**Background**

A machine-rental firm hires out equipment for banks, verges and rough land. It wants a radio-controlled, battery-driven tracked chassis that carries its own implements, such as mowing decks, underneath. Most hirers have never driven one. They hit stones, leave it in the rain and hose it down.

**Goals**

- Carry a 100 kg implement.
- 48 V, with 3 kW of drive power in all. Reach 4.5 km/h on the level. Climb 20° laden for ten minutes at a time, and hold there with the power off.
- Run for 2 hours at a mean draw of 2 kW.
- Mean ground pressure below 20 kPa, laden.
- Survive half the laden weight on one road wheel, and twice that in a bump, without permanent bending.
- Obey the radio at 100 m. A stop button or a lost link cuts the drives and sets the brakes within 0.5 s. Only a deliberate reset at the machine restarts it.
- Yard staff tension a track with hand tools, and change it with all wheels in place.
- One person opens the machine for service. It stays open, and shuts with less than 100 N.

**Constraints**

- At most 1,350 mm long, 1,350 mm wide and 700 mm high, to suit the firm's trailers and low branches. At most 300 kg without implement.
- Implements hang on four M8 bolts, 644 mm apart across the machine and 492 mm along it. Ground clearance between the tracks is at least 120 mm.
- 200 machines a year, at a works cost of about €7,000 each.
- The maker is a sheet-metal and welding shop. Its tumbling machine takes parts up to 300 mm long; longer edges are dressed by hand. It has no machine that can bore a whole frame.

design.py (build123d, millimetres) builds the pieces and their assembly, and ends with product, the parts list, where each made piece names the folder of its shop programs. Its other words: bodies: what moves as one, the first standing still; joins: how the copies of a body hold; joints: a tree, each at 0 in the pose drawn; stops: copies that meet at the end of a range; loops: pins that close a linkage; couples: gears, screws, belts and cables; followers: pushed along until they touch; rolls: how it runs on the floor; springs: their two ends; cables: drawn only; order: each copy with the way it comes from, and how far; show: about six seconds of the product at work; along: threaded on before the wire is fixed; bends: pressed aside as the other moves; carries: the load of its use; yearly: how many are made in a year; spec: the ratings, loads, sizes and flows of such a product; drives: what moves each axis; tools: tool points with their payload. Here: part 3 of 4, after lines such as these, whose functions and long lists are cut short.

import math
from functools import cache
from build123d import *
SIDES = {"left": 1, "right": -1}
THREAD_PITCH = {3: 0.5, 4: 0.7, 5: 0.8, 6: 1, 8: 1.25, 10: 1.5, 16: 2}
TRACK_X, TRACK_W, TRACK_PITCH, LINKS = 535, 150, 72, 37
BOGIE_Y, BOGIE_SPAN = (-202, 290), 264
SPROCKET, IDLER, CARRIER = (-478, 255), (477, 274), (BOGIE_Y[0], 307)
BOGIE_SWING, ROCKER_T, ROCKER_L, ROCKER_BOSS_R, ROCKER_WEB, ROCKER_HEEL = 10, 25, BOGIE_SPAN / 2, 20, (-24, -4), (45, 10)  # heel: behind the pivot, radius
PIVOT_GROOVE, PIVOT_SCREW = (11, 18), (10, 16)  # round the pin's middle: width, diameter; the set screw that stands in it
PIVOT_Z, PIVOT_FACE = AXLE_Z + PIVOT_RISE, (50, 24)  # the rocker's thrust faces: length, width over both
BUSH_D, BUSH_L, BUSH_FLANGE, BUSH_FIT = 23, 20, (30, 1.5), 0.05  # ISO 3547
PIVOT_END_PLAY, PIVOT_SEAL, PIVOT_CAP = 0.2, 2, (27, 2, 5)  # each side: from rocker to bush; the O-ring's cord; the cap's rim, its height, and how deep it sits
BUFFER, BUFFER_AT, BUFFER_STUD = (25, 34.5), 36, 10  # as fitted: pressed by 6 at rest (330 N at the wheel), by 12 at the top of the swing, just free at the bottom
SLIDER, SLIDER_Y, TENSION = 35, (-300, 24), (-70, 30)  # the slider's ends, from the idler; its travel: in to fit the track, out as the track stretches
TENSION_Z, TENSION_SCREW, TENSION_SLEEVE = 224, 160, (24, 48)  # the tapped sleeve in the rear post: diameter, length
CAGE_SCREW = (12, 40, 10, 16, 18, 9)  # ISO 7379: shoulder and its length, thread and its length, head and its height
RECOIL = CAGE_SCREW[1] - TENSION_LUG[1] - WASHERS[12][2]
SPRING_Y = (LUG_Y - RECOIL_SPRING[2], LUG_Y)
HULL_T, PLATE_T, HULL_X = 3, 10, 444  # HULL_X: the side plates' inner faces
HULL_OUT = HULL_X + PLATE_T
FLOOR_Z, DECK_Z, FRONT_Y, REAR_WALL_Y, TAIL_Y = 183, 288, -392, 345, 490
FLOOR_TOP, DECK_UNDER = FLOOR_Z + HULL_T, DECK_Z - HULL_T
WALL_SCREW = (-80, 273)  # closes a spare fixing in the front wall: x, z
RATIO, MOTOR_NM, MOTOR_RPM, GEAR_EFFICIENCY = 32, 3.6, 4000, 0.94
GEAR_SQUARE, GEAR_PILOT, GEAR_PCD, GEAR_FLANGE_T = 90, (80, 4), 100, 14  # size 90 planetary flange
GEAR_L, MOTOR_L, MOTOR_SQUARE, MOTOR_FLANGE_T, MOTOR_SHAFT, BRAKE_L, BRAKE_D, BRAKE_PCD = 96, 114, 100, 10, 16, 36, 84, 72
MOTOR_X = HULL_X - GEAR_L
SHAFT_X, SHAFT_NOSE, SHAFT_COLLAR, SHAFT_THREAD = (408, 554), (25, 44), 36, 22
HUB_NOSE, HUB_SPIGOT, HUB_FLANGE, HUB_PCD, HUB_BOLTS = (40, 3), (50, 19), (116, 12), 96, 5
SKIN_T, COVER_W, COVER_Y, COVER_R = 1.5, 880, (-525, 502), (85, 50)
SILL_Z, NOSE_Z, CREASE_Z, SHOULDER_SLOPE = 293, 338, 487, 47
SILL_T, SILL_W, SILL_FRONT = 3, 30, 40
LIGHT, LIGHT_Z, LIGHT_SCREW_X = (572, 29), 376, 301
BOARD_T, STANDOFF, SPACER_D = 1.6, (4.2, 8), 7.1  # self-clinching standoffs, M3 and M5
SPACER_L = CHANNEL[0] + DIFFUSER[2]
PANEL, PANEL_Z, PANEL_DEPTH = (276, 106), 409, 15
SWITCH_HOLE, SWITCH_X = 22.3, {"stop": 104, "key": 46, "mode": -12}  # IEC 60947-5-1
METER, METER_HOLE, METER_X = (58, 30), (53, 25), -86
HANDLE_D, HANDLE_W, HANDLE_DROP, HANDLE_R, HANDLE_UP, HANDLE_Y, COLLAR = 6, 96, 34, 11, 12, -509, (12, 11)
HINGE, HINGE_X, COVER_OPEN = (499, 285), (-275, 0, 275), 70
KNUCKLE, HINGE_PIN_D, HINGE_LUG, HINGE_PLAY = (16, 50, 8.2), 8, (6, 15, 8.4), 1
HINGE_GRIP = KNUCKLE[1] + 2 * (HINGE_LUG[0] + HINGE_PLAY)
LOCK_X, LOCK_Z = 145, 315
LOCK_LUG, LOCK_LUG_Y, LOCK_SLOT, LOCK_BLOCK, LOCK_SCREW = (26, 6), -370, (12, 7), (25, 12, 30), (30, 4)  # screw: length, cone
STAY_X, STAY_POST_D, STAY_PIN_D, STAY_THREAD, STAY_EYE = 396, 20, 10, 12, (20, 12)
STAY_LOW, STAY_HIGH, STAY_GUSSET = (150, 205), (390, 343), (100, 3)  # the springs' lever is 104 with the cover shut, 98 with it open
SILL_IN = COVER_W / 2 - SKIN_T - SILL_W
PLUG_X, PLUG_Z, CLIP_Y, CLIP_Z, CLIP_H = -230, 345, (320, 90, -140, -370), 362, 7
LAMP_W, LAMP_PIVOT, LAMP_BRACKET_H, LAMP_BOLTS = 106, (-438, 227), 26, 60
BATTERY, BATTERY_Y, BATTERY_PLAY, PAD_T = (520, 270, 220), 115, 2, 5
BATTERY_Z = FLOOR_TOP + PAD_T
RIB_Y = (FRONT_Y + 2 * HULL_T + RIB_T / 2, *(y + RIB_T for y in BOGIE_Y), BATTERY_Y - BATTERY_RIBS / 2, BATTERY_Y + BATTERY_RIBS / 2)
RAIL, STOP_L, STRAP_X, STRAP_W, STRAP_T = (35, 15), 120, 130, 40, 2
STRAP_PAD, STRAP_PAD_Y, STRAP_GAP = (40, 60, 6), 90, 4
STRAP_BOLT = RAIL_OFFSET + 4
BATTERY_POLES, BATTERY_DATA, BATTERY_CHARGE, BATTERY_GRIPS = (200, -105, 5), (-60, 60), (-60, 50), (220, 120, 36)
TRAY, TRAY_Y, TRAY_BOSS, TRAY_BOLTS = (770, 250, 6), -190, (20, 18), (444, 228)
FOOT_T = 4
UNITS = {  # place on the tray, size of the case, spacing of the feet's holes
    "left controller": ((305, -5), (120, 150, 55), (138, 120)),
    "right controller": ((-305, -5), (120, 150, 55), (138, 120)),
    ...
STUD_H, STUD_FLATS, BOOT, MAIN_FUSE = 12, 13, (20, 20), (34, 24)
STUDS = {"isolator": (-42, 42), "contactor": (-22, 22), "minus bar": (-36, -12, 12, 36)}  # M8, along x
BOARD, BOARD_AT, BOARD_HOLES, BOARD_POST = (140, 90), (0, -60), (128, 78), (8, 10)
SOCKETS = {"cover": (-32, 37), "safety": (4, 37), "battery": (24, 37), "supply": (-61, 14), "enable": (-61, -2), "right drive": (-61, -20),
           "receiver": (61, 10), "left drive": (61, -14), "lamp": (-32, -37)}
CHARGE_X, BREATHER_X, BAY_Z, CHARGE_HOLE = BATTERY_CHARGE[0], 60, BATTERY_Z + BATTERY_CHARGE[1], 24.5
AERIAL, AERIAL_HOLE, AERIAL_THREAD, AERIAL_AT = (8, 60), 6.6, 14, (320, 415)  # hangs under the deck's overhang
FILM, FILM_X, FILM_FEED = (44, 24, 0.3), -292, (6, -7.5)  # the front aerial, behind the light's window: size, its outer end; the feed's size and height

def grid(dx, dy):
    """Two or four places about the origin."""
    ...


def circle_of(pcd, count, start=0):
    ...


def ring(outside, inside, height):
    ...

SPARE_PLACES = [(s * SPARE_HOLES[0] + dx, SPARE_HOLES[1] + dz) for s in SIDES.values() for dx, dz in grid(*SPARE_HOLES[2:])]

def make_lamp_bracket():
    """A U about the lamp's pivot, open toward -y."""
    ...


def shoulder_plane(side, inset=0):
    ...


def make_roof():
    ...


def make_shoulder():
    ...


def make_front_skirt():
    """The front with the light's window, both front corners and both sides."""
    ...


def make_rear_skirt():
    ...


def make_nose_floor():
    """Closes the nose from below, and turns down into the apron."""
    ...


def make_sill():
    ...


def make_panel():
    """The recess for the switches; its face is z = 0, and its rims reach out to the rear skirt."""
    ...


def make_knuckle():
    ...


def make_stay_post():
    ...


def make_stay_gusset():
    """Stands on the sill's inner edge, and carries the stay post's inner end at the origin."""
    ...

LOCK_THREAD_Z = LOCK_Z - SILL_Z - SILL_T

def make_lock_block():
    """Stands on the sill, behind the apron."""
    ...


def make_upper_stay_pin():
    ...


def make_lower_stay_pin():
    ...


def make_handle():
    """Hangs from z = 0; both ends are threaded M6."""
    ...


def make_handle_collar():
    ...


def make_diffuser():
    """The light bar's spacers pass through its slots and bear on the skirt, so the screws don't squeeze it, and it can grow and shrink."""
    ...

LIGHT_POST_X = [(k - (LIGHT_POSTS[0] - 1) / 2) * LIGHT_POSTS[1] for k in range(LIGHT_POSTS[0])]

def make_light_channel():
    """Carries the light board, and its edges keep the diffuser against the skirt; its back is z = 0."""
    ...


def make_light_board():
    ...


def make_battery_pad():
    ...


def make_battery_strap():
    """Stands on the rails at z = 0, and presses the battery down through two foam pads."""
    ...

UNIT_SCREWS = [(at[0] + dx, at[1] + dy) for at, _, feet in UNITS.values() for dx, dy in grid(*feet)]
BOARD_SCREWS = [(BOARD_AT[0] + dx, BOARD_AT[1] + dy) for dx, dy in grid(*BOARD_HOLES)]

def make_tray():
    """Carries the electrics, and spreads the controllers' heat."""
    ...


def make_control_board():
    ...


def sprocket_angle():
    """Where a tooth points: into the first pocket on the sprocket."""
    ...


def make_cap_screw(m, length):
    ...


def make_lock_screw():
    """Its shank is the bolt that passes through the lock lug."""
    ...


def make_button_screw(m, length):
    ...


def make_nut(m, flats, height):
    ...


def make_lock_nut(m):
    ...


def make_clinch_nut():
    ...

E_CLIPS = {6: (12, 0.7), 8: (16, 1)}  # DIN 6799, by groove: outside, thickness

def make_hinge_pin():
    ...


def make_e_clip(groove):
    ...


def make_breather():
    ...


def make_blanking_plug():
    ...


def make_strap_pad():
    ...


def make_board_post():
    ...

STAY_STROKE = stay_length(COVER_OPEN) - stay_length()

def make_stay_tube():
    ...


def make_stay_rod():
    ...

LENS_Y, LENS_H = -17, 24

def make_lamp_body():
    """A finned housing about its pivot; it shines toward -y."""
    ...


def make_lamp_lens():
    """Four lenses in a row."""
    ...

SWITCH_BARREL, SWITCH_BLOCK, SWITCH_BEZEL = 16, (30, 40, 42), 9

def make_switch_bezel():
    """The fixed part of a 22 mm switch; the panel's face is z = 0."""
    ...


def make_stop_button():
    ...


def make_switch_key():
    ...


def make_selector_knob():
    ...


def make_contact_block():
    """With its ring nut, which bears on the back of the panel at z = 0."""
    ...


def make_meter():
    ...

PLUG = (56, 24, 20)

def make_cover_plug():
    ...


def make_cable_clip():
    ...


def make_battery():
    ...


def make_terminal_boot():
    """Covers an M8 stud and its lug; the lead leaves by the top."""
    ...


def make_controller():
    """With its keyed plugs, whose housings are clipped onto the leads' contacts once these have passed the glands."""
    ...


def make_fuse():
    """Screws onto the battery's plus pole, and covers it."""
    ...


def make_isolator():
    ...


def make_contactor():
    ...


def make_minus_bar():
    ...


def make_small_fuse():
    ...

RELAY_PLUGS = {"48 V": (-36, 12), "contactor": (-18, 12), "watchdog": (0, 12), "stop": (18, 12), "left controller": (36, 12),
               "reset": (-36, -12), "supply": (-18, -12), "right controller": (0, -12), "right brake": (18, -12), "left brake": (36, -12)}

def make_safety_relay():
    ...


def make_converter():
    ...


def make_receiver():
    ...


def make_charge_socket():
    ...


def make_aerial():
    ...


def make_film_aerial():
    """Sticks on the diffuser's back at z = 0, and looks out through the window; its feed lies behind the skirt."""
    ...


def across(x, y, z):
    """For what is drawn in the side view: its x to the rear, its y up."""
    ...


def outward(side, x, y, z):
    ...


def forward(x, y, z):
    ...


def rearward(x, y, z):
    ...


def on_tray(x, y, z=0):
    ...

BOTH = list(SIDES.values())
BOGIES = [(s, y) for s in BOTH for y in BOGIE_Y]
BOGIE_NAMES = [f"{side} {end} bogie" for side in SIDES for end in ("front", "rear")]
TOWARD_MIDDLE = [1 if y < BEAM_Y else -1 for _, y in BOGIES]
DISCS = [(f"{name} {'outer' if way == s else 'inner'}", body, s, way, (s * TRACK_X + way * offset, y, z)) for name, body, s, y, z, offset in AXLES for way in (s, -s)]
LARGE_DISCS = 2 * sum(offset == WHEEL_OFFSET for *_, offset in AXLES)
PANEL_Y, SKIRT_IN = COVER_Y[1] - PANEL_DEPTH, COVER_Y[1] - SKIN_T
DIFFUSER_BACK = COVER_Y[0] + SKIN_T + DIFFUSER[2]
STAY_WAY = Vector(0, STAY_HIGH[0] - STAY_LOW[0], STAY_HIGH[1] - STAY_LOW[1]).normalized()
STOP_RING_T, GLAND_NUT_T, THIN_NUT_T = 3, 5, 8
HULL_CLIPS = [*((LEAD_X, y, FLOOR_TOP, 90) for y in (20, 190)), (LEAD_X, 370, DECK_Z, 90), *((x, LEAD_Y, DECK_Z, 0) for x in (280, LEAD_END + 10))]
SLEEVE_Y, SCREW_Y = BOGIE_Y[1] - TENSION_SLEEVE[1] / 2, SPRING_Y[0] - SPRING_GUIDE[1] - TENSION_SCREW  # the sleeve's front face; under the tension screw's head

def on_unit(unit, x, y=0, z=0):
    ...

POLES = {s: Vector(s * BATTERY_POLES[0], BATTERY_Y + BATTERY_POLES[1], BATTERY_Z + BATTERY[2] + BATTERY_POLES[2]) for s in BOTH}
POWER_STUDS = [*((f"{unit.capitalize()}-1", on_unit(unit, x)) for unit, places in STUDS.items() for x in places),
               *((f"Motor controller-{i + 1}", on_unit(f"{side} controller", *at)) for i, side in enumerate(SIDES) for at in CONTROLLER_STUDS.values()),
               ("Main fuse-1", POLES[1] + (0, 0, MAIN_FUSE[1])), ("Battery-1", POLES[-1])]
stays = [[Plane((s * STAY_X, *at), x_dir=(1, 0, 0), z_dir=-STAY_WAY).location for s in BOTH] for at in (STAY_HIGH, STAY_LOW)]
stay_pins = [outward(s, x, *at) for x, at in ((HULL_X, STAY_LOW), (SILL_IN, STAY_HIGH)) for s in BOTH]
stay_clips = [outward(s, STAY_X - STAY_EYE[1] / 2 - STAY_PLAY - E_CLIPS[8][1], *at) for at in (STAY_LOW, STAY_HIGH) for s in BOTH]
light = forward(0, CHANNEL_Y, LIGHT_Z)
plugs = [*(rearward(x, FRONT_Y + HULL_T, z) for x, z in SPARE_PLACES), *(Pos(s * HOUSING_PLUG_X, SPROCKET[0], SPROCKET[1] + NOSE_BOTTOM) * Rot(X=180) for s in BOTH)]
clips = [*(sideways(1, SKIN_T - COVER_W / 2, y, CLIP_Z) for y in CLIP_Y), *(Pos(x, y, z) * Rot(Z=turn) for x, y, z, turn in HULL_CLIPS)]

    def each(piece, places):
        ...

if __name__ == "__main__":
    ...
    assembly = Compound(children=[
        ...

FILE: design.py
        *each(make_blanking_plug(), plugs),  # Blanking plug
        rearward(BREATHER_X, REAR_WALL_Y, BAY_Z) * make_breather(),  # Breather-1
        Location((0, *LAMP_PIVOT)) * make_lamp_bracket(),  # Lamp bracket-1
        Location((0, *LAMP_PIVOT)) * make_lamp_body(),  # Lamp body-1
        Location((0, LAMP_PIVOT[0] + LENS_Y, LAMP_PIVOT[1] - 6)) * make_lamp_lens(),  # Lamp lens-1
        *each(make_button_screw(6, 12), [*(forward(s * LAMP_BOLTS / 2, FRONT_Y - HULL_T, LAMP_PIVOT[1]) for s in BOTH), *(outward(s, LAMP_W / 2 + HULL_T, *LAMP_PIVOT) for s in BOTH)]),  # Lamp screw
        *each(make_clinch_nut(), [rearward(s * LAMP_BOLTS / 2, FRONT_Y + HULL_T, LAMP_PIVOT[1]) for s in BOTH]),  # Lamp nut
        rearward(WALL_SCREW[0], FRONT_Y + HULL_T, WALL_SCREW[1]) * make_clinch_nut(),  # Wall nut-1
        forward(WALL_SCREW[0], FRONT_Y, WALL_SCREW[1]) * make_button_screw(6, 10),  # Wall screw-1

        rearward(CHARGE_X, REAR_WALL_Y, BAY_Z) * make_charge_socket(),  # Charging socket-1
        forward(CHARGE_X, REAR_WALL_Y - HULL_T, BAY_Z) * make_nut(24, 30, GLAND_NUT_T),  # Socket nut-1
        Pos(*AERIAL_AT, DECK_UNDER) * Rot(X=180) * make_aerial(),  # Aerial-1
        Pos(*AERIAL_AT, DECK_Z) * make_nut(6, 10, 3.2),  # Aerial nut-1

        Location((0, BATTERY_Y, FLOOR_TOP)) * make_battery_pad(),  # Battery pad-1
        Location((0, BATTERY_Y, BATTERY_Z)) * make_battery(),  # Battery-1
        *each(make_battery_strap(), [Pos(s * STRAP_X, BATTERY_Y, FLOOR_TOP + RAIL[1]) for s in BOTH]),  # Battery strap
        *each(make_strap_pad(), [Pos(x, BATTERY_Y + y, BATTERY_Z + BATTERY[2] + STRAP_GAP) for x in (STRAP_X, -STRAP_X) for y in (-STRAP_PAD_Y, STRAP_PAD_Y)]),  # Strap pad
        *each(make_cap_screw(8, 16), [Pos(x, BATTERY_Y + y, FLOOR_TOP + RAIL[1] + STRAP_T) for x, y in grid(2 * STRAP_X, 2 * STRAP_BOLT)]),  # Strap screw
        Location(on_tray(0, 0, -TRAY[2])) * make_tray(),  # Tray-1
        *each(make_cap_screw(6, 20), [Pos(on_tray(*p)) for p in grid(*TRAY_BOLTS)]),  # Tray screw
        *each(make_controller(), [Pos(on_tray(*UNITS[f"{side} controller"][0])) for side in SIDES]),  # Motor controller
        Location(POLES[1]) * make_fuse(),  # Main fuse-1
        Location(on_tray(*UNITS["safety relay"][0])) * make_safety_relay(),  # Safety relay-1
        Location(on_tray(*UNITS["isolator"][0])) * make_isolator(),  # Isolator-1
        Location(on_tray(*UNITS["contactor"][0])) * make_contactor(),  # Contactor-1
        Location(on_tray(*UNITS["minus bar"][0])) * make_minus_bar(),  # Minus bar-1
        Location(on_tray(*UNITS["small fuse"][0])) * make_small_fuse(),  # Small fuse-1
        Location(on_tray(*UNITS["converter"][0])) * make_converter(),  # Converter-1
        Location(on_tray(*UNITS["receiver"][0])) * make_receiver(),  # Receiver-1
        *each(make_terminal_boot(), [Pos(at) for _, at in POWER_STUDS]),  # Terminal boot
        *each(make_cap_screw(4, 10), [Pos(on_tray(*p, FOOT_T)) for p in UNIT_SCREWS]),  # Unit screw
        *each(make_board_post(), [Pos(on_tray(*p)) for p in BOARD_SCREWS]),  # Board post
        Location(on_tray(*BOARD_AT, BOARD_POST[1])) * make_control_board(),  # Control board-1
        *each(make_button_screw(3, 6), [Pos(on_tray(*p, BOARD_POST[1] + BOARD_T)) for p in BOARD_SCREWS]),  # Board screw

        Location((0, 0, SILL_Z)) * make_sill(),  # Sill-1
        Location((0, 0, SILL_Z)) * make_front_skirt(),  # Front skirt-1
        Location((0, 0, SILL_Z)) * make_rear_skirt(),  # Rear skirt-1
        Location((0, 0, SILL_Z)) * make_nose_floor(),  # Nose floor-1
        Location((0, 0, SILL_Z)) * make_roof(),  # Roof-1
        *each(make_shoulder(), [Pos(Z=SILL_Z) * shoulder_plane(s, SKIN_T / 2).location * Rot(X=90 - 90 * s) for s in BOTH]),  # Shoulder
        rearward(0, PANEL_Y, PANEL_Z) * make_panel(),  # Switch panel-1
        *each(make_knuckle(), [across(x - KNUCKLE[1] / 2, *HINGE) for x in HINGE_X]),  # Knuckle
        *each(make_stay_gusset(), [across(s * (SILL_IN + STAY_GUSSET[1] / 2) - STAY_GUSSET[1] / 2, *STAY_HIGH) for s in BOTH]),  # Stay gusset
        *each(make_stay_post(), [outward(s, SILL_IN + STAY_GUSSET[1], *STAY_HIGH) for s in BOTH]),  # Stay post
        *each(make_hinge_pin(), [across(x + HINGE_GRIP / 2, *HINGE) for x in HINGE_X]),  # Hinge pin
        *each(make_e_clip(6), [across(x - HINGE_GRIP / 2 - 0.3 - E_CLIPS[6][1], *HINGE) * Rot(Z=180) for x in HINGE_X]),  # Hinge clip
        *each(make_stay_tube(), stays[0]),  # Gas spring tube
        *each(make_stay_rod(), stays[1]),  # Gas spring rod
        *each(make_lower_stay_pin(), stay_pins[:2]),  # Lower stay pin
        *each(make_upper_stay_pin(), stay_pins[2:]),  # Upper stay pin
        *each(make_e_clip(8), stay_clips),  # Stay clip
        *each(make_button_screw(8, 20), [outward(s, HULL_OUT, *STAY_LOW) for s in BOTH]),  # Lower stay screw
        *each(make_button_screw(6, 40), [outward(s, COVER_W / 2, *STAY_HIGH) for s in BOTH]),  # Upper stay screw
        *each(make_lock_block(), [Pos(s * LOCK_X, FRONT_Y + SKIN_T + LOCK_BLOCK[1] / 2, SILL_Z + SILL_T) for s in BOTH]),  # Lock block
        *each(make_lock_screw(), [forward(s * LOCK_X, FRONT_Y, LOCK_Z) for s in BOTH]),  # Lock screw
        Location((0, HANDLE_Y, NOSE_Z)) * make_handle(),  # Handle-1
        *each(make_handle_collar(), [Pos(s * HANDLE_W / 2, HANDLE_Y, NOSE_Z - COLLAR[1]) for s in BOTH]),  # Handle collar
        *each(make_lock_nut(6), [Pos(s * HANDLE_W / 2, HANDLE_Y, NOSE_Z + SKIN_T) for s in BOTH]),  # Handle nut
        rearward(0, COVER_Y[0] + SKIN_T, LIGHT_Z) * make_diffuser(),  # Diffuser-1
        rearward(FILM_X, DIFFUSER_BACK, LIGHT_Z) * make_film_aerial(),  # Film aerial-1
        light * make_light_channel(),  # Light channel-1
        *each(ring(STANDOFF[0], 3, STANDOFF[1]), [light * Pos(x) for x in LIGHT_POST_X]),  # Light standoff
        light * Pos(Z=STANDOFF[1]) * make_light_board(),  # Light board-1
        *each(make_button_screw(3, 6), [light * Pos(x, 0, STANDOFF[1] + BOARD_T) for x in LIGHT_POST_X]),  # Light board screw
        *each(ring(SPACER_D, 5, SPACER_L), [light * Pos(s * LIGHT_SCREW_X) for s in BOTH]),  # Light spacer
        *each(make_button_screw(5, 12), [forward(s * LIGHT_SCREW_X, COVER_Y[0], LIGHT_Z) for s in BOTH]),  # Light screw
        rearward(SWITCH_X["stop"], PANEL_Y, PANEL_Z) * ring(52, SWITCH_HOLE, STOP_RING_T),  # Stop collar-1
        rearward(SWITCH_X["stop"], PANEL_Y + STOP_RING_T, PANEL_Z) * make_switch_bezel(),  # Stop bezel-1
        rearward(SWITCH_X["stop"], PANEL_Y + STOP_RING_T, PANEL_Z) * make_stop_button(),  # Stop button-1
        rearward(SWITCH_X["key"], PANEL_Y, PANEL_Z) * make_switch_bezel(),  # Key switch-1
        rearward(SWITCH_X["key"], PANEL_Y, PANEL_Z) * make_switch_key(),  # Switch key-1
        rearward(SWITCH_X["mode"], PANEL_Y, PANEL_Z) * make_switch_bezel(),  # Selector switch-1
        rearward(SWITCH_X["mode"], PANEL_Y, PANEL_Z) * make_selector_knob(),  # Selector knob-1
        *each(make_contact_block(), [rearward(x, PANEL_Y - SKIN_T, PANEL_Z) for x in SWITCH_X.values()]),  # Contact block
        rearward(METER_X, PANEL_Y, PANEL_Z) * make_meter(),  # Battery meter-1
        forward(PLUG_X, SKIRT_IN, PLUG_Z) * make_cover_plug(),  # Cover plug-1
        *each(make_cable_clip(), clips),  # Cable clip
    ])


# ---------------------------------------------------------------- the product

def made(name, material, finish, **more):
    return name, {"folder": name.lower().replace(" ", "_"), "material": material, "finish": finish, **more}


def bought(name, what, finish=None, **more):
    return name, {"bought": what, **({"finish": finish} if finish else {}), **more}


def thread(male, d, z0, z1, at=(0, 0), pitch=None):
    return {"male": male, "d": d, "pitch": pitch or THREAD_PITCH[d], "from": [*at, z0], "to": [*at, z1]}


def of(piece, index=0, count=1):
    """The copies of a piece in the index-th set of so many."""
    return [f"{piece}-{index * count + k + 1}" for k in range(count)]


def one(piece, index=0):
    return f"{piece}-{index + 1}"


def disc_copy(k):
    return one("Wheel disc", k) if k < LARGE_DISCS else one("Carrier disc", k - LARGE_DISCS)


S235, S355, DC01, C45, STAINLESS = "mild steel S235", "structural steel S355", "steel DC01", "steel C45", "stainless steel 304"
BLACK, WHITE, BLACKENED = "#131416 paint", "#ececee paint", "blackened steel"
GEARBOX = f"planetary gearbox size 90, {RATIO}:1, floating keyed hollow output {SHAFT_NOSE[0]}, 130 N m rated, 260 N m peak"
MOTOR = f"brushless motor 48 V 1500 W {MOTOR_RPM} rpm with Hall sensors, thermistor and potted flying leads, class F, IP65"
BRAKE = "spring-applied brake size 06, 48 V 20 W 6 N m, with hand release, IP65"
# Compressed, the gas springs give 2 x 585 N x 0.104 m = 122 N m against the shut cover's 123, and from 1 degree on they lift it; 85 N at the handle pulls it down.
GAS_SPRING = "gas spring 8/18, 450 N, with eyes, damped both ways"
WHEEL_BEARING_NAME, SHAFT_BEARING_NAME = "double-row angular contact ball bearing 3004-2RS C3, 20 x 42 x 16", "ball bearing 6206-2RS C3, 30 x 62 x 16"
LAMP = "LED driving lamp 12 V 12 W, four lenses, IP67"
STOP, KEY, SELECTOR = "emergency stop switch 22 mm, latching, IP65", "key switch 22 mm, off, on and spring-return reset, IP65", "selector switch 22 mm, IP65"
BARREL = [thread(True, 22, 0, -SWITCH_BARREL, pitch=1)]

pieces = dict([
    *(made(name, S235, BLACK) for name in (
        "Tub", "End plate", "Housing tie", "Floor rib", "Rear wall", "Rear bar", "Hinge lug", "Lock lug", "Lashing eye", "Battery rail", "Battery stop", "Tray boss",
        "Beam roof", "Beam cheek", "Pivot boss", "Front post", "Rear post", "Tension sleeve", "Upper beam", "Outrigger", "Flange", "Brace", "Slider", "Slider lug", "Lamp bracket")),
    *(made(name, S355, BLACK) for name in ("Side plate", "Rocker", "Wheel axle", "Carrier axle")),
    *(made(name, DC01, BLACK) for name in ("Drive housing", "Right drive housing", "Carrier guard", "Battery strap")),
    *(made(name, DC01, WHITE) for name in ("Sill", "Front skirt", "Rear skirt", "Nose floor", "Roof", "Shoulder", "Switch panel")),
    *(made(name, S235, WHITE) for name in ("Knuckle", "Stay post", "Stay gusset", "Lock block")),
    *(made(name, "aluminium 6061-T6", "#3b3c3e anodised aluminium") for name in ("Wheel disc", "Carrier disc")),
    *(made(name, C45, BLACKENED) for name in ("Bearing carrier", "Drive shaft", "Hub", "Spring guide", "Pivot pin")),
    *(made(name, STAINLESS, STAINLESS) for name in ("Handle", "Handle collar", "Upper stay pin", "Lower stay pin")),
    made("Deck", "structural steel S700MC", BLACK),
    made("Sprocket", "wear steel 450 HB", BLACK),
    made("End washer", S235, BLACKENED),
    made("Battery pad", "rubber EPDM", "black rubber"),
    made("Diffuser", "acrylic", "#5cf58a plastic"),
    made("Light channel", "aluminium 5052-H32", "aluminium"),
    made("Tray", "aluminium 6061-T6", "aluminium"),
    made("Light board", "FR4", "white plastic"),
    made("Control board", "FR4", "green plastic"),

    bought("Track", f"rubber track {TRACK_W} x {TRACK_PITCH} x {LINKS}, steel cords and cores", "#1c1c1c rubber", material="rubber NR", grams=16500),
    bought("Gearbox case", GEARBOX, "#2b2d30 paint", material="steel", grams=2700, threads=[
        thread(False, d, z0, z1, p) for d, z0, z1 in ((8, 0, -GEAR_FLANGE_T), (6, -GEAR_L, GEAR_FLANGE_T - GEAR_L)) for p in circle_of(GEAR_PCD, 4, 45)]),
    bought("Gearbox output", GEARBOX, "steel", material="steel", grams=1200),
    bought("Gearbox input", GEARBOX, "steel", material="steel", grams=200),
    bought("Motor stator", MOTOR, "black paint", material="aluminium", grams=3900, threads=[thread(False, 4, -MOTOR_L, 12 - MOTOR_L, p) for p in circle_of(BRAKE_PCD, 3)]),
    bought("Motor rotor", MOTOR, "steel", material="steel", grams=1700),
    bought("Brake body", BRAKE, "#2b2d30 paint", material="steel", grams=1050),
    bought("Brake disc", BRAKE, "steel", material="steel", grams=130),
    bought("Shaft bearing outer ring", SHAFT_BEARING_NAME, "steel", material="bearing steel 100Cr6", grams=140),
    bought("Shaft bearing inner ring", SHAFT_BEARING_NAME, "steel", material="bearing steel 100Cr6", grams=60),
    bought("Wheel bearing outer ring", WHEEL_BEARING_NAME, BLACKENED, material="bearing steel 100Cr6", grams=65),
    bought("Wheel bearing inner ring", WHEEL_BEARING_NAME, "steel", material="bearing steel 100Cr6", grams=30),
    bought("Pivot bush", "flanged plain bearing ISO 3547 20 x 23 x 21.5 for an H7 seat, bronze with a PTFE lining, maintenance-free, 250 MPa static", "bronze", material="phosphor bronze", grams=20),
    bought("Pivot seal", f"ORING {BUSH_FLANGE[0]}x{PIVOT_SEAL}", "black rubber", material="rubber NBR"),
    bought("Pivot cap", f"push-in sealing cap for a bore of {BUSH_D}", "black rubber", material="rubber NBR", grams=2),
    bought("Cage screw", "socket shoulder screw ISO 7379 12 x 40, M10, 12.9", BLACKENED, material="steel", grams=58,
           threads=[thread(True, CAGE_SCREW[2], -CAGE_SCREW[1], -CAGE_SCREW[1] - CAGE_SCREW[3])]),
    bought("Recoil spring", "die spring ISO 10243, heavy load, 40 x 20, free length 76, 219 N/mm", BLACK, material="spring steel", grams=270),
    bought("Shaft circlip", "circlip DIN 472 62 x 2", BLACKENED, material="spring steel", grams=11, flexible=True),
    bought("Wheel circlip", "circlip DIN 472 42 x 1.75", BLACKENED, material="spring steel", grams=5, flexible=True),
    bought("Shaft seal", "double-lip shaft seal DIN 3760 AS 45 x 62 x 7", "black rubber", material="rubber NBR", grams=14),
    bought("Shaft key", "parallel key DIN 6885 A 8 x 7 x 36", "steel", material=C45, grams=15),
    bought("Hinge pin", "clevis pin 8 x 68 with a groove for a clip", STAINLESS, material=STAINLESS, grams=28),
    bought("Rubber buffer", "polyurethane rubber buffer spring 25, free length 40, 80 Shore A, 200 N/mm, with stud M6", "black rubber", material="TPU", grams=30,
           threads=[thread(True, 6, 0, -BUFFER_STUD)]),
    bought("Bump stop", "polyurethane rubber bump stop 25 x 25, 90 Shore A, 600 N/mm, with stud M6", "black rubber", material="TPU", grams=20, threads=[thread(True, 6, 0, -BUFFER_STUD)]),
    bought("Tube plug", "ribbed tube plug 40 x 40", "black plastic", material="LDPE", grams=8),
    bought("Gasket", "self-adhesive strip of soft closed-cell EPDM foam, 10 x 7", "black foam", material="foam", grams=35),
    bought("Strap pad", "self-adhesive pad of firm foam, 40 x 60 x 6", "black foam", material="foam", grams=3),
    bought("Blanking plug", "blanking plug for a hole of 5", "black rubber", material="rubber EPDM", grams=0.2),
    bought("Cable bush", "cable grommet for a hole of 14, bore 7", "black rubber", material="rubber EPDM", grams=2),
    bought("Breather", "membrane breather M12 x 1.5, IP68", "black plastic", material="PA6", grams=3, threads=[thread(True, 12, 0, -10, pitch=1.5)]),
    bought("Lock screw", "socket cap screw M6 x 30, 10.9, black zinc, with cone point and locking patch", BLACKENED, material="steel", grams=8, threads=[thread(True, 6, 0, LOCK_SCREW[1] - LOCK_SCREW[0])]),
    bought("Gas spring tube", GAS_SPRING, "black paint", material="steel", grams=180),
    bought("Gas spring rod", GAS_SPRING, "chrome", material="steel", grams=110),
    bought("Large gland", "cable gland M25, IP68", "black plastic", material="PA6", grams=18, threads=[thread(True, 25, 0, -8, pitch=1.5)]),
    bought("Small gland", "cable gland M12, IP68", "black plastic", material="PA6", grams=4, threads=[thread(True, 12, 0, -8, pitch=1.5)]),
    *(bought(name, f"gland locknut M{d} x 1.5", "black plastic", material="PA6", grams=3, threads=[thread(False, d, 0, GLAND_NUT_T, pitch=1.5)])
      for name, d in (("Large gland nut", 25), ("Small gland nut", 12), ("Socket nut", 24))),
    bought("Lamp body", LAMP, "black paint", material="aluminium A380", grams=330, threads=[
        {"male": False, "d": 6, "pitch": 1, "from": [s * LAMP_W / 2, 0, 0], "to": [s * (LAMP_W / 2 - 12), 0, 0]} for s in BOTH]),
    bought("Lamp lens", LAMP, "#9a9c9c plastic", material="PC", grams=20),
    bought("Charging socket", "charging socket 3-pole 58 V 30 A, finger-proof, with screw cap, IP67", "black plastic", material="PA6", grams=40, threads=[thread(True, 24, 0, -22, pitch=1.5)]),
    bought("Aerial", "stub aerial 2.4 GHz with bulkhead socket", "black plastic", material="ABS", grams=20, threads=[thread(True, 6, 0, -AERIAL_THREAD, pitch=0.75)]),
    bought("Film aerial", "transparent film aerial 2.4 GHz, self-adhesive, with coaxial socket", "clear", material="PET", grams=2),
    bought("Battery", "LiFePO4 battery pack 51.2 V 100 Ah with BMS (100 A, 200 A for 30 s), protection and thermistors; charge port with its own 40 A fuse, dead without a charger",
           "#30445c paint", material="steel", grams=48000, threads=[thread(True, 8, BATTERY[2] + BATTERY_POLES[2], BATTERY[2] + BATTERY_POLES[2] + STUD_H, BATTERY_POLES[:2])]),
    bought("Motor controller", "brushless motor controller 48 V, 40 A rated, 80 A peak, with brake output, hard-wired enable and keyed plugs, IP65", "aluminium", material="aluminium", grams=1300),
    bought("Main fuse", "battery terminal fuse 125 A 80 V, insulated, M8", "black plastic", material="PA6-GF30", grams=110, threads=[thread(False, 8, 0, STUD_H + 3)]),
    bought("Safety relay", "safety relay 12 V 3 W, two two-channel inputs with cross-fault, discrepancy and feedback monitoring, monitored manual reset, "
           "four make contacts 60 V DC 2 A, status output", "#e8a81c plastic", material="PA6-GF30", grams=210),
    bought("Terminal boot", "insulating boot for an M8 stud", "black rubber", material="rubber EPDM", grams=4),
    bought("Isolator", "battery isolator switch 48 V 200 A", "#b3261e plastic", material="PA6-GF30", grams=300),
    bought("Contactor", "contactor 48 V 200 A with mirror contact and a precharge that switches with its suppressed coil, 12 V 6 W", "#3a3d42 plastic", material="PA6-GF30", grams=480),
    bought("Minus bar", "terminal busbar 150 A, four studs M8", "black plastic", material="PA6-GF30", grams=190),
    bought("Small fuse", "fuse 10 A 80 V in its holder", "black plastic", material="PA6-GF30", grams=30),
    bought("Converter", "DC converter 48 V to 12 V 120 W with remote enable, IP67", "aluminium", material="aluminium", grams=320),
    bought("Receiver", "radio receiver 2.4 GHz 5 V, two aerials in diversity, 500 m, serial output, and a pulse output of 5 V 50 Hz that falls silent within 0.2 s of losing the link",
           "#3a3d42 plastic", material="ABS", grams=30),
    bought("Board post", "hexagon spacer M3 x 10, male and female", "brass", material="brass C360", grams=2,
           threads=[thread(True, 3, 0, -TRAY[2]), thread(False, 3, BOARD_POST[1], BOARD_POST[1] - 7)]),
    bought("Stop collar", "legend collar 52 for an emergency stop", "#e8a81c plastic", material="ABS", grams=6),
    bought("Stop bezel", STOP, "#e8a81c plastic", material="PA6", grams=14, threads=BARREL),
    bought("Stop button", STOP, "#c8202c plastic", material="PA6", grams=16),
    bought("Key switch", KEY, "chrome", material="zinc", grams=40, threads=BARREL),
    bought("Switch key", KEY, "brass", material="brass C360", grams=22),
    bought("Selector switch", SELECTOR, "chrome", material="zinc", grams=35, threads=BARREL),
    bought("Selector knob", SELECTOR, "black plastic", material="PA6", grams=8),
    bought("Contact block", "contact block with three changeover contacts 6 A, positive opening, and ring nut M22", "#3a3d42 plastic", material="PA6", grams=30, threads=[thread(False, 22, 0, -SWITCH_BARREL, pitch=1)]),
    bought("Battery meter", "battery meter 12 V 0.2 W, snap-in, IP65", "#151a1c plastic", material="ABS", grams=25),
    bought("Cover plug", "keyed 12-pole plug and socket on an adhesive base", "#8a8d90 plastic", material="PA6", grams=25),
    bought("Cable clip", "adhesive cable clip", "white plastic", material="PA6", grams=2),
    bought("Wheel washer", "washer ISO 7093 M8, 8.4 x 24 x 2", BLACKENED, material="steel", grams=6),
    *(bought(name, size, BLACKENED) for name, size in {
        "Wheel screw": "ISO7380 M8x16", "Housing screw": "ISO7380 M5x12", "Wall screw": "ISO7380 M6x10",
        "Flange screw": "ISO4762 M10x20", "Brace bolt": "ISO4017 M8x25", "Brace nut": "ISO7040 M8", "Pivot screw": f"ISO4026 M{PIVOT_SCREW[0]}x{PIVOT_SCREW[1]}",
        "Slider bolt": "ISO4017 M8x55", "Slider nut": "ISO7040 M8", "Tension screw": f"ISO4017 M16x{TENSION_SCREW}", "Cage washer": "ISO7089 M12",
        "Tension lock nut": "ISO4035 M16", "Carrier screw": "ISO4762 M8x35", "Sprocket washer": "ISO7089 M8", "Sprocket screw": "ISO4762 M8x25", "Hub screw": "ISO4762 M10x25"}.items()),
    *(bought(name, size) for name, size in {
        "Motor screw": "ISO4762 M6x20", "Brake screw": "ISO4762 M4x45", "Lamp nut": "CLINCH M6", "Wall nut": "CLINCH M6", "Aerial nut": "ISO4035 M6x0.75",
        "Strap screw": "ISO4762 M8x16", "Tray screw": "ISO4762 M6x20", "Unit screw": "ISO4762 M4x10", "Board screw": "ISO7380 M3x6",
        "Hinge clip": "DIN6799 6", "Stay clip": "DIN6799 8", "Lower stay screw": "ISO7380 M8x20", "Upper stay screw": "ISO7380 M6x40",
        "Handle nut": "ISO7040 M6", "Light standoff": "STANDOFF M3x8",
        "Light board screw": "ISO7380 M3x6", "Light spacer": f"STANDOFF M5x{SPACER_L}"}.items()),
    bought("Lamp screw", "ISO7380 M6x12", STAINLESS),
    bought("Light screw", "ISO7380 M5x12", STAINLESS),
])
pieces["Handle"]["threads"] = [thread(True, 6, HANDLE_UP, -COLLAR[1] - 2, (s * HANDLE_W / 2, 0)) for s in BOTH]
pieces["Tension sleeve"]["threads"] = [thread(False, 16, 0, TENSION_SLEEVE[1])]
pieces["Lock block"]["threads"] = [{"male": False, "d": 6, "pitch": 1, **{end: [0, way * LOCK_BLOCK[1] / 2, LOCK_THREAD_Z] for end, way in (("from", -1), ("to", 1))}}]
pieces["Handle collar"]["threads"] = [thread(False, 6, 0, COLLAR[1])]

X, Y, Z = Vector(1, 0, 0), Vector(0, 1, 0), Vector(0, 0, 1)
bodies, joins, joints, couples, followers, stops, loops, bends, springs, drives = {"hull": []}, [], [], [], [], [], [], [], [], []


def join(kind, first, *others):
    joins.extend([first, other, kind] for other in others)


def joint(name, kind, on, at, axis, copies, **more):
    """A joint, and the body of the same name that it moves."""
    bodies[name] = list(copies)
    joints.append({"name": name, "type": kind, "on": on, "moves": name, "at": list(at), "axis": list(axis), **more})


def put(copies, way=None, travel=None, **more):
    return {"put": [copies] if isinstance(copies, str) else copies, **({"from": list(way), "travel": travel} if way else {}), **more}


def group(name, steps, way, travel, **more):
    """Built aside, then put in as one."""
    return [{"group": name, "steps": steps}, put(f"@{name}", way, travel, **more)]


def wheel_steps(axle_index, **path):
    """Both discs of an axle: the bearing is pressed in and clipped, then the disc is screwed on."""
    steps = []
    for k in (2 * axle_index, 2 * axle_index + 1):
        name, _, s, way, _ = DISCS[k]
        fitted = [put(disc_copy(k)), put([one("Wheel bearing outer ring", k), one("Wheel bearing inner ring", k)], X * way, 25), put(one("Wheel circlip", k), X * way, 12)]
        steps += group(name, fitted, None, None, **path) if path and way != s else group(name, fitted, X * way, 30)
        steps += [put(one("Wheel washer", k), X * way, 12), put(one("Wheel screw", k), X * way, 25)]
    return steps


# Screws in tapped holes go in with threadlocker, and those through hull and cover with sealant too; joins leave both out
# Each weldment is powder-coated after its last weld, with its seats and threads masked.

# Hull: MIG fillet welds, run all round the sealed room
hull_steps = [put("Tub-1"), put([*of("Lamp nut", 0, 2), "Wall nut-1"], Y, 15), put(of("Floor rib", 0, len(RIB_Y)), -Z, 40), put(of("Battery rail", 0, 2) + of("Battery stop", 0, 2) + of("Tray boss", 0, 4), Z, 130),
              *(put(one("Side plate", i), X * s, 30) for i, s in enumerate(BOTH)), put(of("End plate", 0, 2), -Y, 30),
              put(of("Housing tie", 0, 2), -Z, 40), put(of("Housing tie", 1, 2), Z, 30), put("Rear wall-1", Z, 120),
              put("Rear bar-1", Y, 60), put("Deck-1", Z, 60), put(of("Hinge lug", 0, 6), Y, 30), put(of("Lock lug", 0, 2), Z, 30),
              put(of("Lashing eye", 0, 2), -Z, 40), put(of("Lashing eye", 1, 2), Y, 60),
              put(of("Blanking plug", 0, len(SPARE_PLACES)), path=[list(Y * 60), list(Z * 60)])]
join("weld", "Tub-1", *of("Side plate", 0, 2), *of("End plate", 0, 2), *of("Floor rib", 0, len(RIB_Y)), "Rear wall-1", "Deck-1", *of("Battery rail", 0, 2), *of("Battery stop", 0, 2), *of("Tray boss", 0, 4))
for plate in of("Side plate", 0, 2):
    join("weld", plate, "Rear wall-1", "Rear bar-1", "Deck-1", *of("Floor rib", 0, len(RIB_Y)))
for k, tie in enumerate(of("Housing tie", 0, 4)):
    join("weld", tie, one("Side plate", k % 2), one("End plate", k % 2))
join("weld", "Tub-1", *of("Housing tie", 0, 2))
join("weld", "Rear bar-1", "Deck-1", *of("Hinge lug", 0, 6), *of("Lashing eye", 1, 2))
for plate, eye in zip(of("End plate", 0, 2), of("Lashing eye", 0, 2)):
    join("weld", plate, eye)
join("weld", "Deck-1", "Rear wall-1", *of("Lock lug", 0, 2))
join("press", "Tub-1", *of("Lamp nut", 0, 2), "Wall nut-1", *of("Blanking plug", 0, len(SPARE_PLACES)))
hull_clips = of("Cable clip", 0, len(CLIP_Y) + len(HULL_CLIPS))[len(CLIP_Y):]
join("glue", "Tub-1", "Battery pad-1", *hull_clips[:2])  # pads, gasket and clips are self-adhesive
join("glue", "Deck-1", "Gasket-1", *hull_clips[2:])
for k in range(2):
    join("glue", one("Battery strap", k), *of("Strap pad", k, 2))
join("glue", "Lamp body-1", "Lamp lens-1")  # sealed in by the lamp's maker
boots = of("Terminal boot", 0, len(POWER_STUDS))
for (unit, _), boot in zip(POWER_STUDS, boots):
    join("press", unit, boot)

LOCK_NUT_ROOM = SLEEVE_Y - THIN_NUT_T - SCREW_Y
side_steps = []

for i, (side, s) in enumerate(SIDES.items()):
    out, middle = X * s, s * TRACK_X
    cheeks, posts = of("Beam cheek", i, 2), [one("Front post", i), one("Rear post", i)]

    # Track frame: MIG fillet welds, and bevelled butt welds along the roof. Half the laden weight on one wheel stresses the bridge over an axle slot to 70 MPa, and a 2 g bump to 140.
    end_axles, bosses, thread_sleeve = [4 * i, 4 * i + 3], of("Pivot boss", i, 4), one("Tension sleeve", i)
    frame = [put(one("Beam roof", i)), put(cheeks[0], out, 20), put(cheeks[1], -out, 20), put([one("Wheel axle", k) for k in end_axles], out, 90),
             put(bosses[::2], X, 20), put(bosses[1::2], -X, 20), put(posts, Z, 30), put(thread_sleeve, -Y, 60),
             put(one("Upper beam", i), Z, 90), put(one("Carrier axle", i), out, 90), put(of("Outrigger", i, 2), -out, 30), put(of("Flange", i, 2), -out, 30), put(of("Brace", i, 2), -out, 30)]
    for k, cheek in enumerate(cheeks[::s]):
        join("weld", cheek, *bosses[k::2])
    join("weld", posts[1], thread_sleeve)
    for part in (one("Beam roof", i), *(one("Wheel axle", k) for k in end_axles)):
        join("weld", part, *cheeks)
    for k, post in enumerate(posts):
        join("weld", post, *cheeks, one("Upper beam", i), one("Outrigger", 2 * i + k))
        join("weld", one("Outrigger", 2 * i + k), one("Flange", 2 * i + k))
        join("weld", cheeks[1], one("Brace", 2 * i + k))
    join("weld", posts[0], one("Carrier axle", i))
    join("press", posts[0], one("Tube plug", i))
    frame.append(put(one("Tube plug", i), Z, 20))

    # Bogies: the end wheels, round which the track turns, are fixed, so its pull tips nothing. Each middle wheel follows the ground on its own rocker,
    # against a buffer and then a bump stop; the beam's roof ends the swing. One wheel at either end of it lengthens the track's path by 2, one up and one down by 7.
    # The bushes span 67: the wheel's tilt of 85 N m on a stone presses their edges with 6 MPa, and 180 N m in a turn with 13. O-rings and caps keep the dirt out.
    for b in (2 * i, 2 * i + 1):
        k, roof = 4 * i + 1 + b % 2, one("Beam roof", i)
        rocker, axle_copy, buffer, bump_stop, pin, set_screw = (one("Rocker", b), one("Wheel axle", k), *(one(name, b) for name in ("Rubber buffer", "Bump stop", "Pivot pin", "Pivot screw")))
        bushes, seals, caps = (of(f"Pivot {part}", b, 2) for part in ("bush", "seal", "cap"))
        joint(BOGIE_NAMES[b], "hinge", "hull", (middle, BOGIES[b][1], PIVOT_Z), X * TOWARD_MIDDLE[b], [rocker, axle_copy, buffer, bump_stop, pin, set_screw],
              range=[-BOGIE_SWING, BOGIE_SWING], holds_by=[buffer, roof])
        stops += [{"joint": BOGIE_NAMES[b], "at": way * BOGIE_SWING, "between": [rocker, roof]} for way in (-1, 1)]
        bends += [[buffer, roof], [bump_stop, roof]]
        followers.append({"joint": BOGIE_NAMES[b], "between": [disc_copy(2 * k), one("Track", i)], "toward": -1})
        join("weld", rocker, axle_copy)
        for boss, bush, cap, way in zip(of("Pivot boss", b, 2), bushes, caps, (X, -X)):
            join("press", boss, bush, cap)
            frame.append(put(bush, path=[list(way * (-BUSH_L - 1)), list(Z * -60)]))  # drawn in from between the cheeks
        frame += [put(seal, path=[list(way * -6), list(Z * -60)]) for seal, way in zip(seals, (X, -X))]
        frame += group(BOGIE_NAMES[b], [put(rocker), put(axle_copy, X, 80), put([buffer, bump_stop], Z, 20), *wheel_steps(k)], -Z, 120)
        frame += [put(pin, out, 90), put(set_screw, -Z, 30), put(caps[0], X, 15), put(caps[1], -X, 15)]

    frame += [step for k in end_axles for step in wheel_steps(k)]

    # Tensioner: the M16 screw runs in the rear post and pushes the spring guide, against which the track holds the slider. Its head and lock nut stand ahead of the post,
    # 30 under the upper beam and clear of all wheels. Run in, the idler leaves 77 of slack, and the horns need 65 to pass the wheels; run out, it takes up 41 of stretch and wear.
    # A shoulder screw cages the recoil spring on the slider's lug at 2.2 kN: the idler stands firm up to 1.7 kN of track tension, and then gives, which frees 16 of track.
    slider, lug, idler_axle, screw, lock_nut = one("Slider", i), one("Slider lug", i), one("Wheel axle", 8 + i), one("Tension screw", i), one("Tension lock nut", i)
    guide, spring, cage_screw, cage_washer = (one(name, i) for name in ("Spring guide", "Recoil spring", "Cage screw", "Cage washer"))
    tensioner, recoil, per_mm = f"{side} tensioner", f"{side} recoil", 360 / THREAD_PITCH[16]
    joint(f"{side} tension screw", "screw", "hull", (middle, BOGIE_Y[1], TENSION_Z), -Y, [screw], pitch=THREAD_PITCH[16], range=[-TENSION[1] * per_mm, TENSION_SCREW * per_mm],
          comes_out=True, after={f"{side} tension lock nut": (TENSION[1] + 1) * per_mm})
    joint(f"{side} tension lock nut", "screw", f"{side} tension screw", (middle, BOGIE_Y[1], TENSION_Z), -Y, [lock_nut], pitch=THREAD_PITCH[16], range=[0, LOCK_NUT_ROOM * per_mm])
    stops += [{"joint": f"{side} tension lock nut", "at": at, "between": [lock_nut, other]} for at, other in ((0, thread_sleeve), (LOCK_NUT_ROOM * per_mm, screw))]
    joint(tensioner, "slide", "hull", (middle, *IDLER), Y, [slider, lug, idler_axle, cage_washer], range=list(TENSION))
    followers.append({"joint": tensioner, "between": [guide, screw], "toward": -1})
    # The cross bolt is only a stop pin: its nut is run up lightly, and leaves the slider free
    stops += [{"joint": tensioner, "at": end, "between": [slider, one("Slider bolt", i)]} for end in TENSION]
    joint(recoil, "slide", tensioner, (middle, SPRING_Y[0], TENSION_Z), Y, [guide, spring, cage_screw], range=[0, RECOIL])
    springs.append({"copy": spring, "from": [recoil, [middle, SPRING_Y[0], TENSION_Z]], "to": [tensioner, [middle, SPRING_Y[1], TENSION_Z]]})
    stops += [{"joint": recoil, "at": 0, "between": [cage_screw, cage_washer]}, {"joint": recoil, "at": RECOIL, "between": [guide, lug]}]
    join("weld", slider, lug, idler_axle)
    frame += group(tensioner, [put(slider), put(lug, -Z, 20), put(idler_axle, X, 90), *group(recoil, [put(guide), put(spring, Y, 70)], -Z, 45),
                               put(cage_washer, Y, 30), put(cage_screw, Y, 70), *wheel_steps(8 + i)], Y, 220)
    frame += [put(one("Slider bolt", i), out, 70), put(one("Slider nut", i), -out, 30), *group(f"{side} tension screw", [put(screw), put(lock_nut, Y, 135)], -Y, TENSION_SCREW),
              *wheel_steps(10 + i, path=[list(out * -20), list(Z * 150)])]
    side_steps += group(f"{side} track frame", frame, out, 150)
    side_steps += [put(of("Flange screw", i, 8), path=[list(out * -60), list(Y * -30), list(Z * 130)]), put(of("Brace bolt", i, 2), -Y, 35), put(of("Brace nut", i, 2), Y, 25)]

    # Drive: rotor, key, planetary gearbox, key, shaft, key, hub, sprocket
    gearbox, motor = [one(f"Gearbox {part}", i) for part in ("case", "output", "input")], [one("Motor stator", i), one("Motor rotor", i)]
    outers, inners = of("Shaft bearing outer ring", i, 2), of("Shaft bearing inner ring", i, 2)
    shaft, carrier, hub, sprocket = (one(name, i) for name in ("Drive shaft", "Bearing carrier", "Hub", "Sprocket"))
    joint(f"{side} sprocket", "hinge", "hull", (middle, *SPROCKET), X, [
        shaft, hub, sprocket, gearbox[1], *inners, *of("Shaft key", i, 2), one("End washer", i), one("Hub screw", i),
        *of("Sprocket screw", i, HUB_BOLTS), *of("Sprocket washer", i, HUB_BOLTS)])
    joint(f"{side} rotor", "hinge", "hull", (s * MOTOR_X, *SPROCKET), X, [motor[1], gearbox[2], one("Brake disc", i)])
    couples.append({"follows": f"{side} rotor", "drive": f"{side} sprocket", "ratio": RATIO, "between": [gearbox[2], gearbox[1]], "unit": True})
    rated = round(MOTOR_NM * RATIO * GEAR_EFFICIENCY)
    drives.append({"joint": f"{side} sprocket", "by": motor, "rated": rated, "peak": 2 * rated, "speed": MOTOR_RPM * 6 / RATIO, "brake": True})
    join("press", shaft, *inners)
    join("press", carrier, one("Shaft seal", i))
    join("snap", carrier, one("Shaft circlip", i))
    side_steps += [put([one("Large gland", i), *of("Small gland", i, 2)], path=[list(Y * 65), list(Z * 110)]), put([one("Large gland nut", i), *of("Small gland nut", i, 2)], -Y, 15),
                   put(one("Cable bush", i), -out, 20)]
    join("press", one("End plate", i), one("Cable bush", i))
    side_steps += group(f"{side} gearmotor", [put(gearbox), put(motor, -out, 40), put(of("Motor screw", i, 4), -out, 130)], None, None, path=[list(out * -5), list(Y * -160)])
    spindle = [put(shaft), put([outers[0], inners[0]], -out, 70), put([outers[1], inners[1]], out, 70), put(of("Shaft key", i, 2), Vector(0, 1, 0).rotate(Axis.X, sprocket_angle()), 20)]
    side_steps += group(f"{side} bearing unit", [put(carrier), *group(f"{side} shaft", spindle, out, 130), put(one("Shaft circlip", i), out, 60), put(one("Shaft seal", i), out, 50)], out, 60)
    side_steps += [put(of("Carrier screw", i, 4), out, 100), put([one("Brake body", i), one("Brake disc", i)], -out, 70), put(of("Brake screw", i, 3), -out, 70)]
    side_steps += group(f"{side} sprocket", [put(hub), put(sprocket, -out, 50), put(of("Sprocket washer", i, HUB_BOLTS), -out, 30), put(of("Sprocket screw", i, HUB_BOLTS), -out, 45)], out, 70)
    side_steps += [put(one("End washer", i), out, 15), put(one("Hub screw", i), out, 35), put(one("Carrier guard", i), -Y, 170)]
    housing, plug, screws = ("Drive housing-1", "Right drive housing-1")[i], one("Blanking plug", len(SPARE_PLACES) + i), of("Housing screw", i, 8)
    join("press", housing, plug)
    side_steps += [put(housing, -Y, 170), put(plug, -Z, 20), put(screws[:2] + screws[4:6], Z, 20), put(screws[2:4] + screws[6:], -Z, 20)]

# Each disc turns by itself, driven by its track
for k, (name, body, s, way, at) in enumerate(DISCS):
    i = BOTH.index(s)
    joint(name, "hinge", body, at, X, [disc_copy(k), one("Wheel bearing outer ring", k), one("Wheel circlip", k)])
    if body != "hull":
        bodies[body] += [one(part, k) for part in ("Wheel bearing inner ring", "Wheel washer", "Wheel screw")]
    join("press", disc_copy(k), one("Wheel bearing outer ring", k))
    join("snap", disc_copy(k), one("Wheel circlip", k))
    couples.append({"follows": name, "drive": f"{list(SIDES)[i]} sprocket", "between": [disc_copy(k), one("Sprocket", i)], "belt": one("Track", i)})

# Cover: TIG corner welds, ground flush
shell = ["Sill-1", "Front skirt-1", "Rear skirt-1", "Nose floor-1", "Roof-1", *of("Shoulder", 0, 2), "Switch panel-1", *of("Knuckle", 0, 3),
         *of("Stay gusset", 0, 2), *of("Stay post", 0, 2), *of("Lock block", 0, 2)]
light_bar = ["Light channel-1", *of("Light standoff", 0, 5), *of("Light spacer", 0, 2), "Light board-1", *of("Light board screw", 0, 5)]
UNLOCKED = {f"{side} lock screw": 13 * 360 for side in SIDES}  # thirteen turns take the screws out of the lugs, and leave them in the cover
joint("cover", "hinge", "hull", (0, *HINGE), -X, [
    *shell, *light_bar, "Diffuser-1", "Film aerial-1", *of("Light screw", 0, 2), "Handle-1", *of("Handle collar", 0, 2), *of("Handle nut", 0, 2),
    "Stop collar-1", "Stop bezel-1", "Key switch-1", "Selector switch-1", *of("Contact block", 0, 3), "Battery meter-1", "Cover plug-1", *of("Cable clip", 0, 4),
    *of("Upper stay pin", 0, 2), *of("Upper stay screw", 0, 2), *of("Stay clip", 1, 2)],
    range=[0, COVER_OPEN], after=UNLOCKED, holds_by=["Gas spring tube-1", "Gas spring rod-1"])
stops += [{"joint": "cover", "at": 0, "between": ["Sill-1", "Gasket-1"]}, {"joint": "cover", "at": COVER_OPEN, "between": ["Gas spring rod-1", "Gas spring tube-1"]}]
join("weld", "Front skirt-1", "Sill-1", "Rear skirt-1", "Nose floor-1", "Roof-1", *of("Shoulder", 0, 2), *of("Stay post", 0, 2))
join("weld", "Rear skirt-1", "Sill-1", "Roof-1", "Switch panel-1", *of("Shoulder", 0, 2))
join("weld", "Roof-1", *of("Shoulder", 0, 2))
join("weld", "Sill-1", "Nose floor-1", *of("Knuckle", 0, 3), *of("Stay gusset", 0, 2), *of("Lock block", 0, 2))
join("weld", "Nose floor-1", *of("Lock block", 0, 2))
join("press", "Light channel-1", *of("Light standoff", 0, 5), *of("Light spacer", 0, 2))
join("snap", "Switch panel-1", "Battery meter-1")
join("glue", "Rear skirt-1", "Cover plug-1")
join("glue", "Front skirt-1", *of("Cable clip", 0, 4))
join("glue", "Front skirt-1", "Diffuser-1")  # a bead of silicone seals the window
join("glue", "Diffuser-1", "Film aerial-1")
for k in range(len(HINGE_X)):
    join("snap", one("Hinge pin", k), one("Hinge clip", k))
joint("stop button", "slide", "cover", (SWITCH_X["stop"], PANEL_Y, PANEL_Z), -Y, ["Stop button-1"], range=[0, 5], holds_by=["Stop bezel-1", "Stop button-1"])
joint("key", "hinge", "cover", (SWITCH_X["key"], PANEL_Y, PANEL_Z), Y, ["Switch key-1"], range=[-90, 45], holds_by=["Key switch-1", "Switch key-1"])
joint("selector", "hinge", "cover", (SWITCH_X["mode"], PANEL_Y, PANEL_Z), Y, ["Selector knob-1"], range=[-45, 0], holds_by=["Selector switch-1", "Selector knob-1"])

# The gas springs stand rod down, and their stroke ends the opening. Their upper pins are screwed on with the cover open; the order has it shut
stay_steps = []
for i, (side, s) in enumerate(SIDES.items()):
    out, tube, stem = X * s, one("Gas spring tube", i), one("Gas spring rod", i)
    joint(f"{side} lock screw", "screw", "cover", (s * LOCK_X, FRONT_Y, LOCK_Z), -Y, [one("Lock screw", i)], pitch=THREAD_PITCH[6], range=[0, 360 * LOCK_SCREW[0] / THREAD_PITCH[6]], comes_out=True)
    joint(f"{side} gas spring rod", "hinge", "hull", (s * STAY_X, *STAY_LOW), X, [stem])
    joint(f"{side} gas spring", "slide", f"{side} gas spring rod", (s * STAY_X, *STAY_HIGH), STAY_WAY, [tube], range=[0, STAY_STROKE])
    stops.append({"joint": f"{side} gas spring", "at": STAY_STROKE, "between": [stem, tube]})
    loops.append({"between": [f"{side} gas spring", "cover"], "at": [s * STAY_X, *STAY_HIGH], "axis": list(X)})
    join("weld", one("Stay gusset", i), one("Stay post", i))
    join("snap", one("Lower stay pin", i), one("Stay clip", i))
    join("snap", one("Upper stay pin", i), one("Stay clip", 2 + i))
    stay_steps += group(f"{side} stay", [put([tube, stem]), put([one("Lower stay pin", i), one("Upper stay pin", i)], out, 30), put([one("Stay clip", i), one("Stay clip", 2 + i)], -Y, 20)],
                        None, None, path=[list(out * -50), list(Z * 150)])
    stay_steps.append(put(one("Lower stay screw", i), out, 25))

cover_steps = [
    put("Sill-1"), put(of("Knuckle", 0, 3), -Z, 20), put("Nose floor-1", -Y, 20), put(of("Lock block", 0, 2), Z, 60), put(of("Stay gusset", 0, 2), Z, 20),
    put(of("Stay post", 0, 2), Z, 40), put("Front skirt-1", Z, 80),
    put("Rear skirt-1", Y, 70), put("Switch panel-1", -Y, 30), *(put(one("Shoulder", i), shoulder_plane(s).z_dir, 40) for i, s in enumerate(BOTH)), put("Roof-1", Z, 220),
    *group("handle", [put("Handle-1"), put(of("Handle collar", 0, 2), Z, 30)], -Z, 20),
    put(of("Handle nut", 0, 2), path=[list(Z * 14), list(Y * 200), list(Z * -100)]), put("Diffuser-1", Y, 180), put("Film aerial-1", Y, 180),
    *group("light bar", [put(light_bar[0]), put(of("Light standoff", 0, 5) + of("Light spacer", 0, 2), Y, 25), put("Light board-1", -Y, 20), put(of("Light board screw", 0, 5), -Y, 20)], Y, 180),
    put(of("Light screw", 0, 2), -Y, 35),
    put("Stop collar-1", Y, 20), *(put([fixed, moving], Y, 40) for fixed, moving in (("Stop bezel-1", "Stop button-1"), ("Key switch-1", "Switch key-1"), ("Selector switch-1", "Selector knob-1"))),
    put(of("Contact block", 0, 3), -Y, 25), put("Battery meter-1", Y, 45), put("Cover plug-1", -Y, 30), put(of("Cable clip", 0, 4), path=[list(X * 50), list(Y * 45), list(Z * -100)])]
tray_steps = [put("Tray-1"), put([*of("Motor controller", 0, 2), *(one(name) for name in ("Safety relay", "Isolator", "Contactor", "Minus bar", "Small fuse", "Converter", "Receiver"))], Z, 20),
              put(of("Unit screw", 0, len(UNIT_SCREWS)), Z, 80), put(of("Board post", 0, 4), Z, 20), put("Control board-1", Z, 60), put(of("Board screw", 0, 4), Z, 20)]
strap_steps = [step for k in range(2) for step in group(f"strap {k + 1}", [put(one("Battery strap", k)), put(of("Strap pad", k, 2), -Z, 20)], Z, 240)]
order = [
    *hull_steps, *side_steps, *stay_steps,
    put("Small gland-5", -Y, 20), put("Small gland nut-5", path=[list(Y * 60), list(Z * 130)]), put(["Lamp bracket-1", "Wall screw-1"], -Y, 30), put(of("Lamp screw", 0, 2), -Y, 70),
    put(["Lamp body-1", "Lamp lens-1"], -Y, 70), put("Lamp screw-3", X, 20), put("Lamp screw-4", -X, 20),
    put(["Charging socket-1", "Breather-1"], Y, 30), put(["Socket nut-1", "Small gland nut-6"], -Y, 30), put(hull_clips, Z, 20),
    put("Aerial-1", path=[list(Z * -36), list(Y * 100)]), put("Aerial nut-1", Z, 20),
    *group("electrics", tray_steps, Z, 130), put(of("Tray screw", 0, 4), Z, 110),
    put("Battery pad-1", Z, 120), put("Battery-1", Z, 130), *strap_steps, put(of("Strap screw", 0, 4), Z, 240),
    put("Main fuse-1", Z, 30), put(boots, Z, 30), put("Gasket-1", Z, 50),
    *group("cover", cover_steps, Z, 200), put(of("Hinge pin", 0, 3), X, 80), put(of("Hinge clip", 0, 3), Y, 20),
    *(put(one("Upper stay screw", i), X * s, 45) for i, s in enumerate(BOTH)), put(of("Lock screw", 0, 2), -Y, 35),
    put(of("Track", 0, 2), in_place="wound")]  # each endless track is levered over its slackened idler


def run(body, d, *corners):
    """Points and directions along straight runs, with bends of a little over three diameters."""
    points = [Vector(p) for p in corners]
    ways = [(b - a).normalized() for a, b in zip(points, points[1:])]
    through = [(points[0], ways[0])]
    for corner, before, after in zip(points[1:], ways, ways[1:]):
        reach = 3.3 * d * math.tan(math.radians(before.get_angle(after)) / 2)
        through += [(corner - before * reach, before), (corner + after * reach, after)]
    through.append((points[-1], ways[-1]))
    return [[body, [round(v, 2) for v in p], [round(v, 3) for v in way]] for k, (p, way) in enumerate(through) if k == 0 or (p - through[k - 1][0]).length > 1]


def cable(d, colour, *runs):
    return {"d": d, "finish": f"{colour} rubber", "through": [point for body, *corners in runs for point in run(body, d, *corners)]}


def jumper(d, colour, start, end, rise=0):
    """An arch from one upright terminal to another."""
    top = max(start[2], end[2]) + 3.5 * d + rise
    return cable(d, colour, ("hull", start, (*start[:2], top), (*end[:2], top), end))


def stud(unit, x, y=0):
    return on_unit(unit, x, y, STUD_H)


def relay(plug):
    return stud("safety relay", *RELAY_PLUGS[plug])


def socket(name, aside=0):
    return on_tray(BOARD_AT[0] + SOCKETS[name][0] + aside, BOARD_AT[1] + SOCKETS[name][1], BOARD_POST[1] + BOARD_T)


def above(point, z):
    return (*point[:2], z)


# Rails
#   51.2 V, 72 A rated, 144 A peak: the 125 A fuse sits on the battery's pole; isolator, contactor, both controllers and minus bar follow, all in 16 mm2 (105 C, 135 A).
#   51.2 V, 3 A: isolator, 10 A fuse, converter and the safety relay's enable contact. The key switch enables the converter, through the cover plug and the control board.
#   12 V, 2.5 A: converter to the control board, which feeds the safety relay with the contactor's coil (0.75 A), the lamp (1 A), the light bar (0.25 A) and the meter.
#   5 V, 0.1 A: the board's regulator, for its processor and the receiver.
# Each motor: three phases of 6 mm2 (36 A rated, 72 A peak) from its controller; Hall sensors and thermistor by the 8-core lead to the same controller.
# Each brake: 48 V, 0.4 A from its controller's brake output, through a contact of its own in the safety relay.
# Each controller: command, fault and ground by a 3-core lead from the board; enable and brake output by a 4-core lead to the safety relay.
# Safety relay: its four contacts break the left brake, the right brake, both enables and the contactor's coil. So the brakes fall in and the bridges shut off
#   without firmware, even while the motors generate. It is fed for as long as the key is on, and so keeps a fault of one channel until both have opened.
#   It closes only on a reset, with all channels shut and the contactor's mirror contact open; its status goes to the processor, which then waits for the sticks at neutral.
# Reset: the key's spring-return position, through the cover plug and plain copper on the board. Releasing the stop button or regaining the link starts nothing.
# Stop button: two break contacts are the safety relay's first pair of channels, on a 4-core lead of their own.
# Watchdog: the board's relays K1 and K2 are the second pair, on a 4-core lead. Only pulses hold them in: K1 the processor's, K2 the receiver's own.
#   Radio loss drops both, and either cuts the drives, within 0.45 s. The processor reads both back.
# Receiver: 4-core lead to the board, and a coaxial lead to each aerial. One looks forward and up through the light's window; the other hangs upright,
#   open to the rear and the sides.
# Selector (slow, fast): an input of the board. Meter: the battery's charge signal, through the board and the cover plug.
# Charging socket: 3-core lead to the battery's fused charge port.
pole = {1: tuple(POLES[1] + Z * (MAIN_FUSE[1] + STUD_H)), -1: tuple(POLES[-1] + Z * STUD_H)}
battery_port = (BATTERY_DATA[0], BATTERY_Y - BATTERY[1] / 2 - 6, BATTERY_Z + BATTERY_DATA[1])
plug_face, stop_back, LOOM_Z = SKIRT_IN - PLUG[2], PANEL_Y - SKIN_T - SWITCH_BLOCK[2], 295
isolator_out, isolator_in = (stud("isolator", x) for x in STUDS["isolator"])
contactor_out, contactor_in = (stud("contactor", x) for x in STUDS["contactor"])
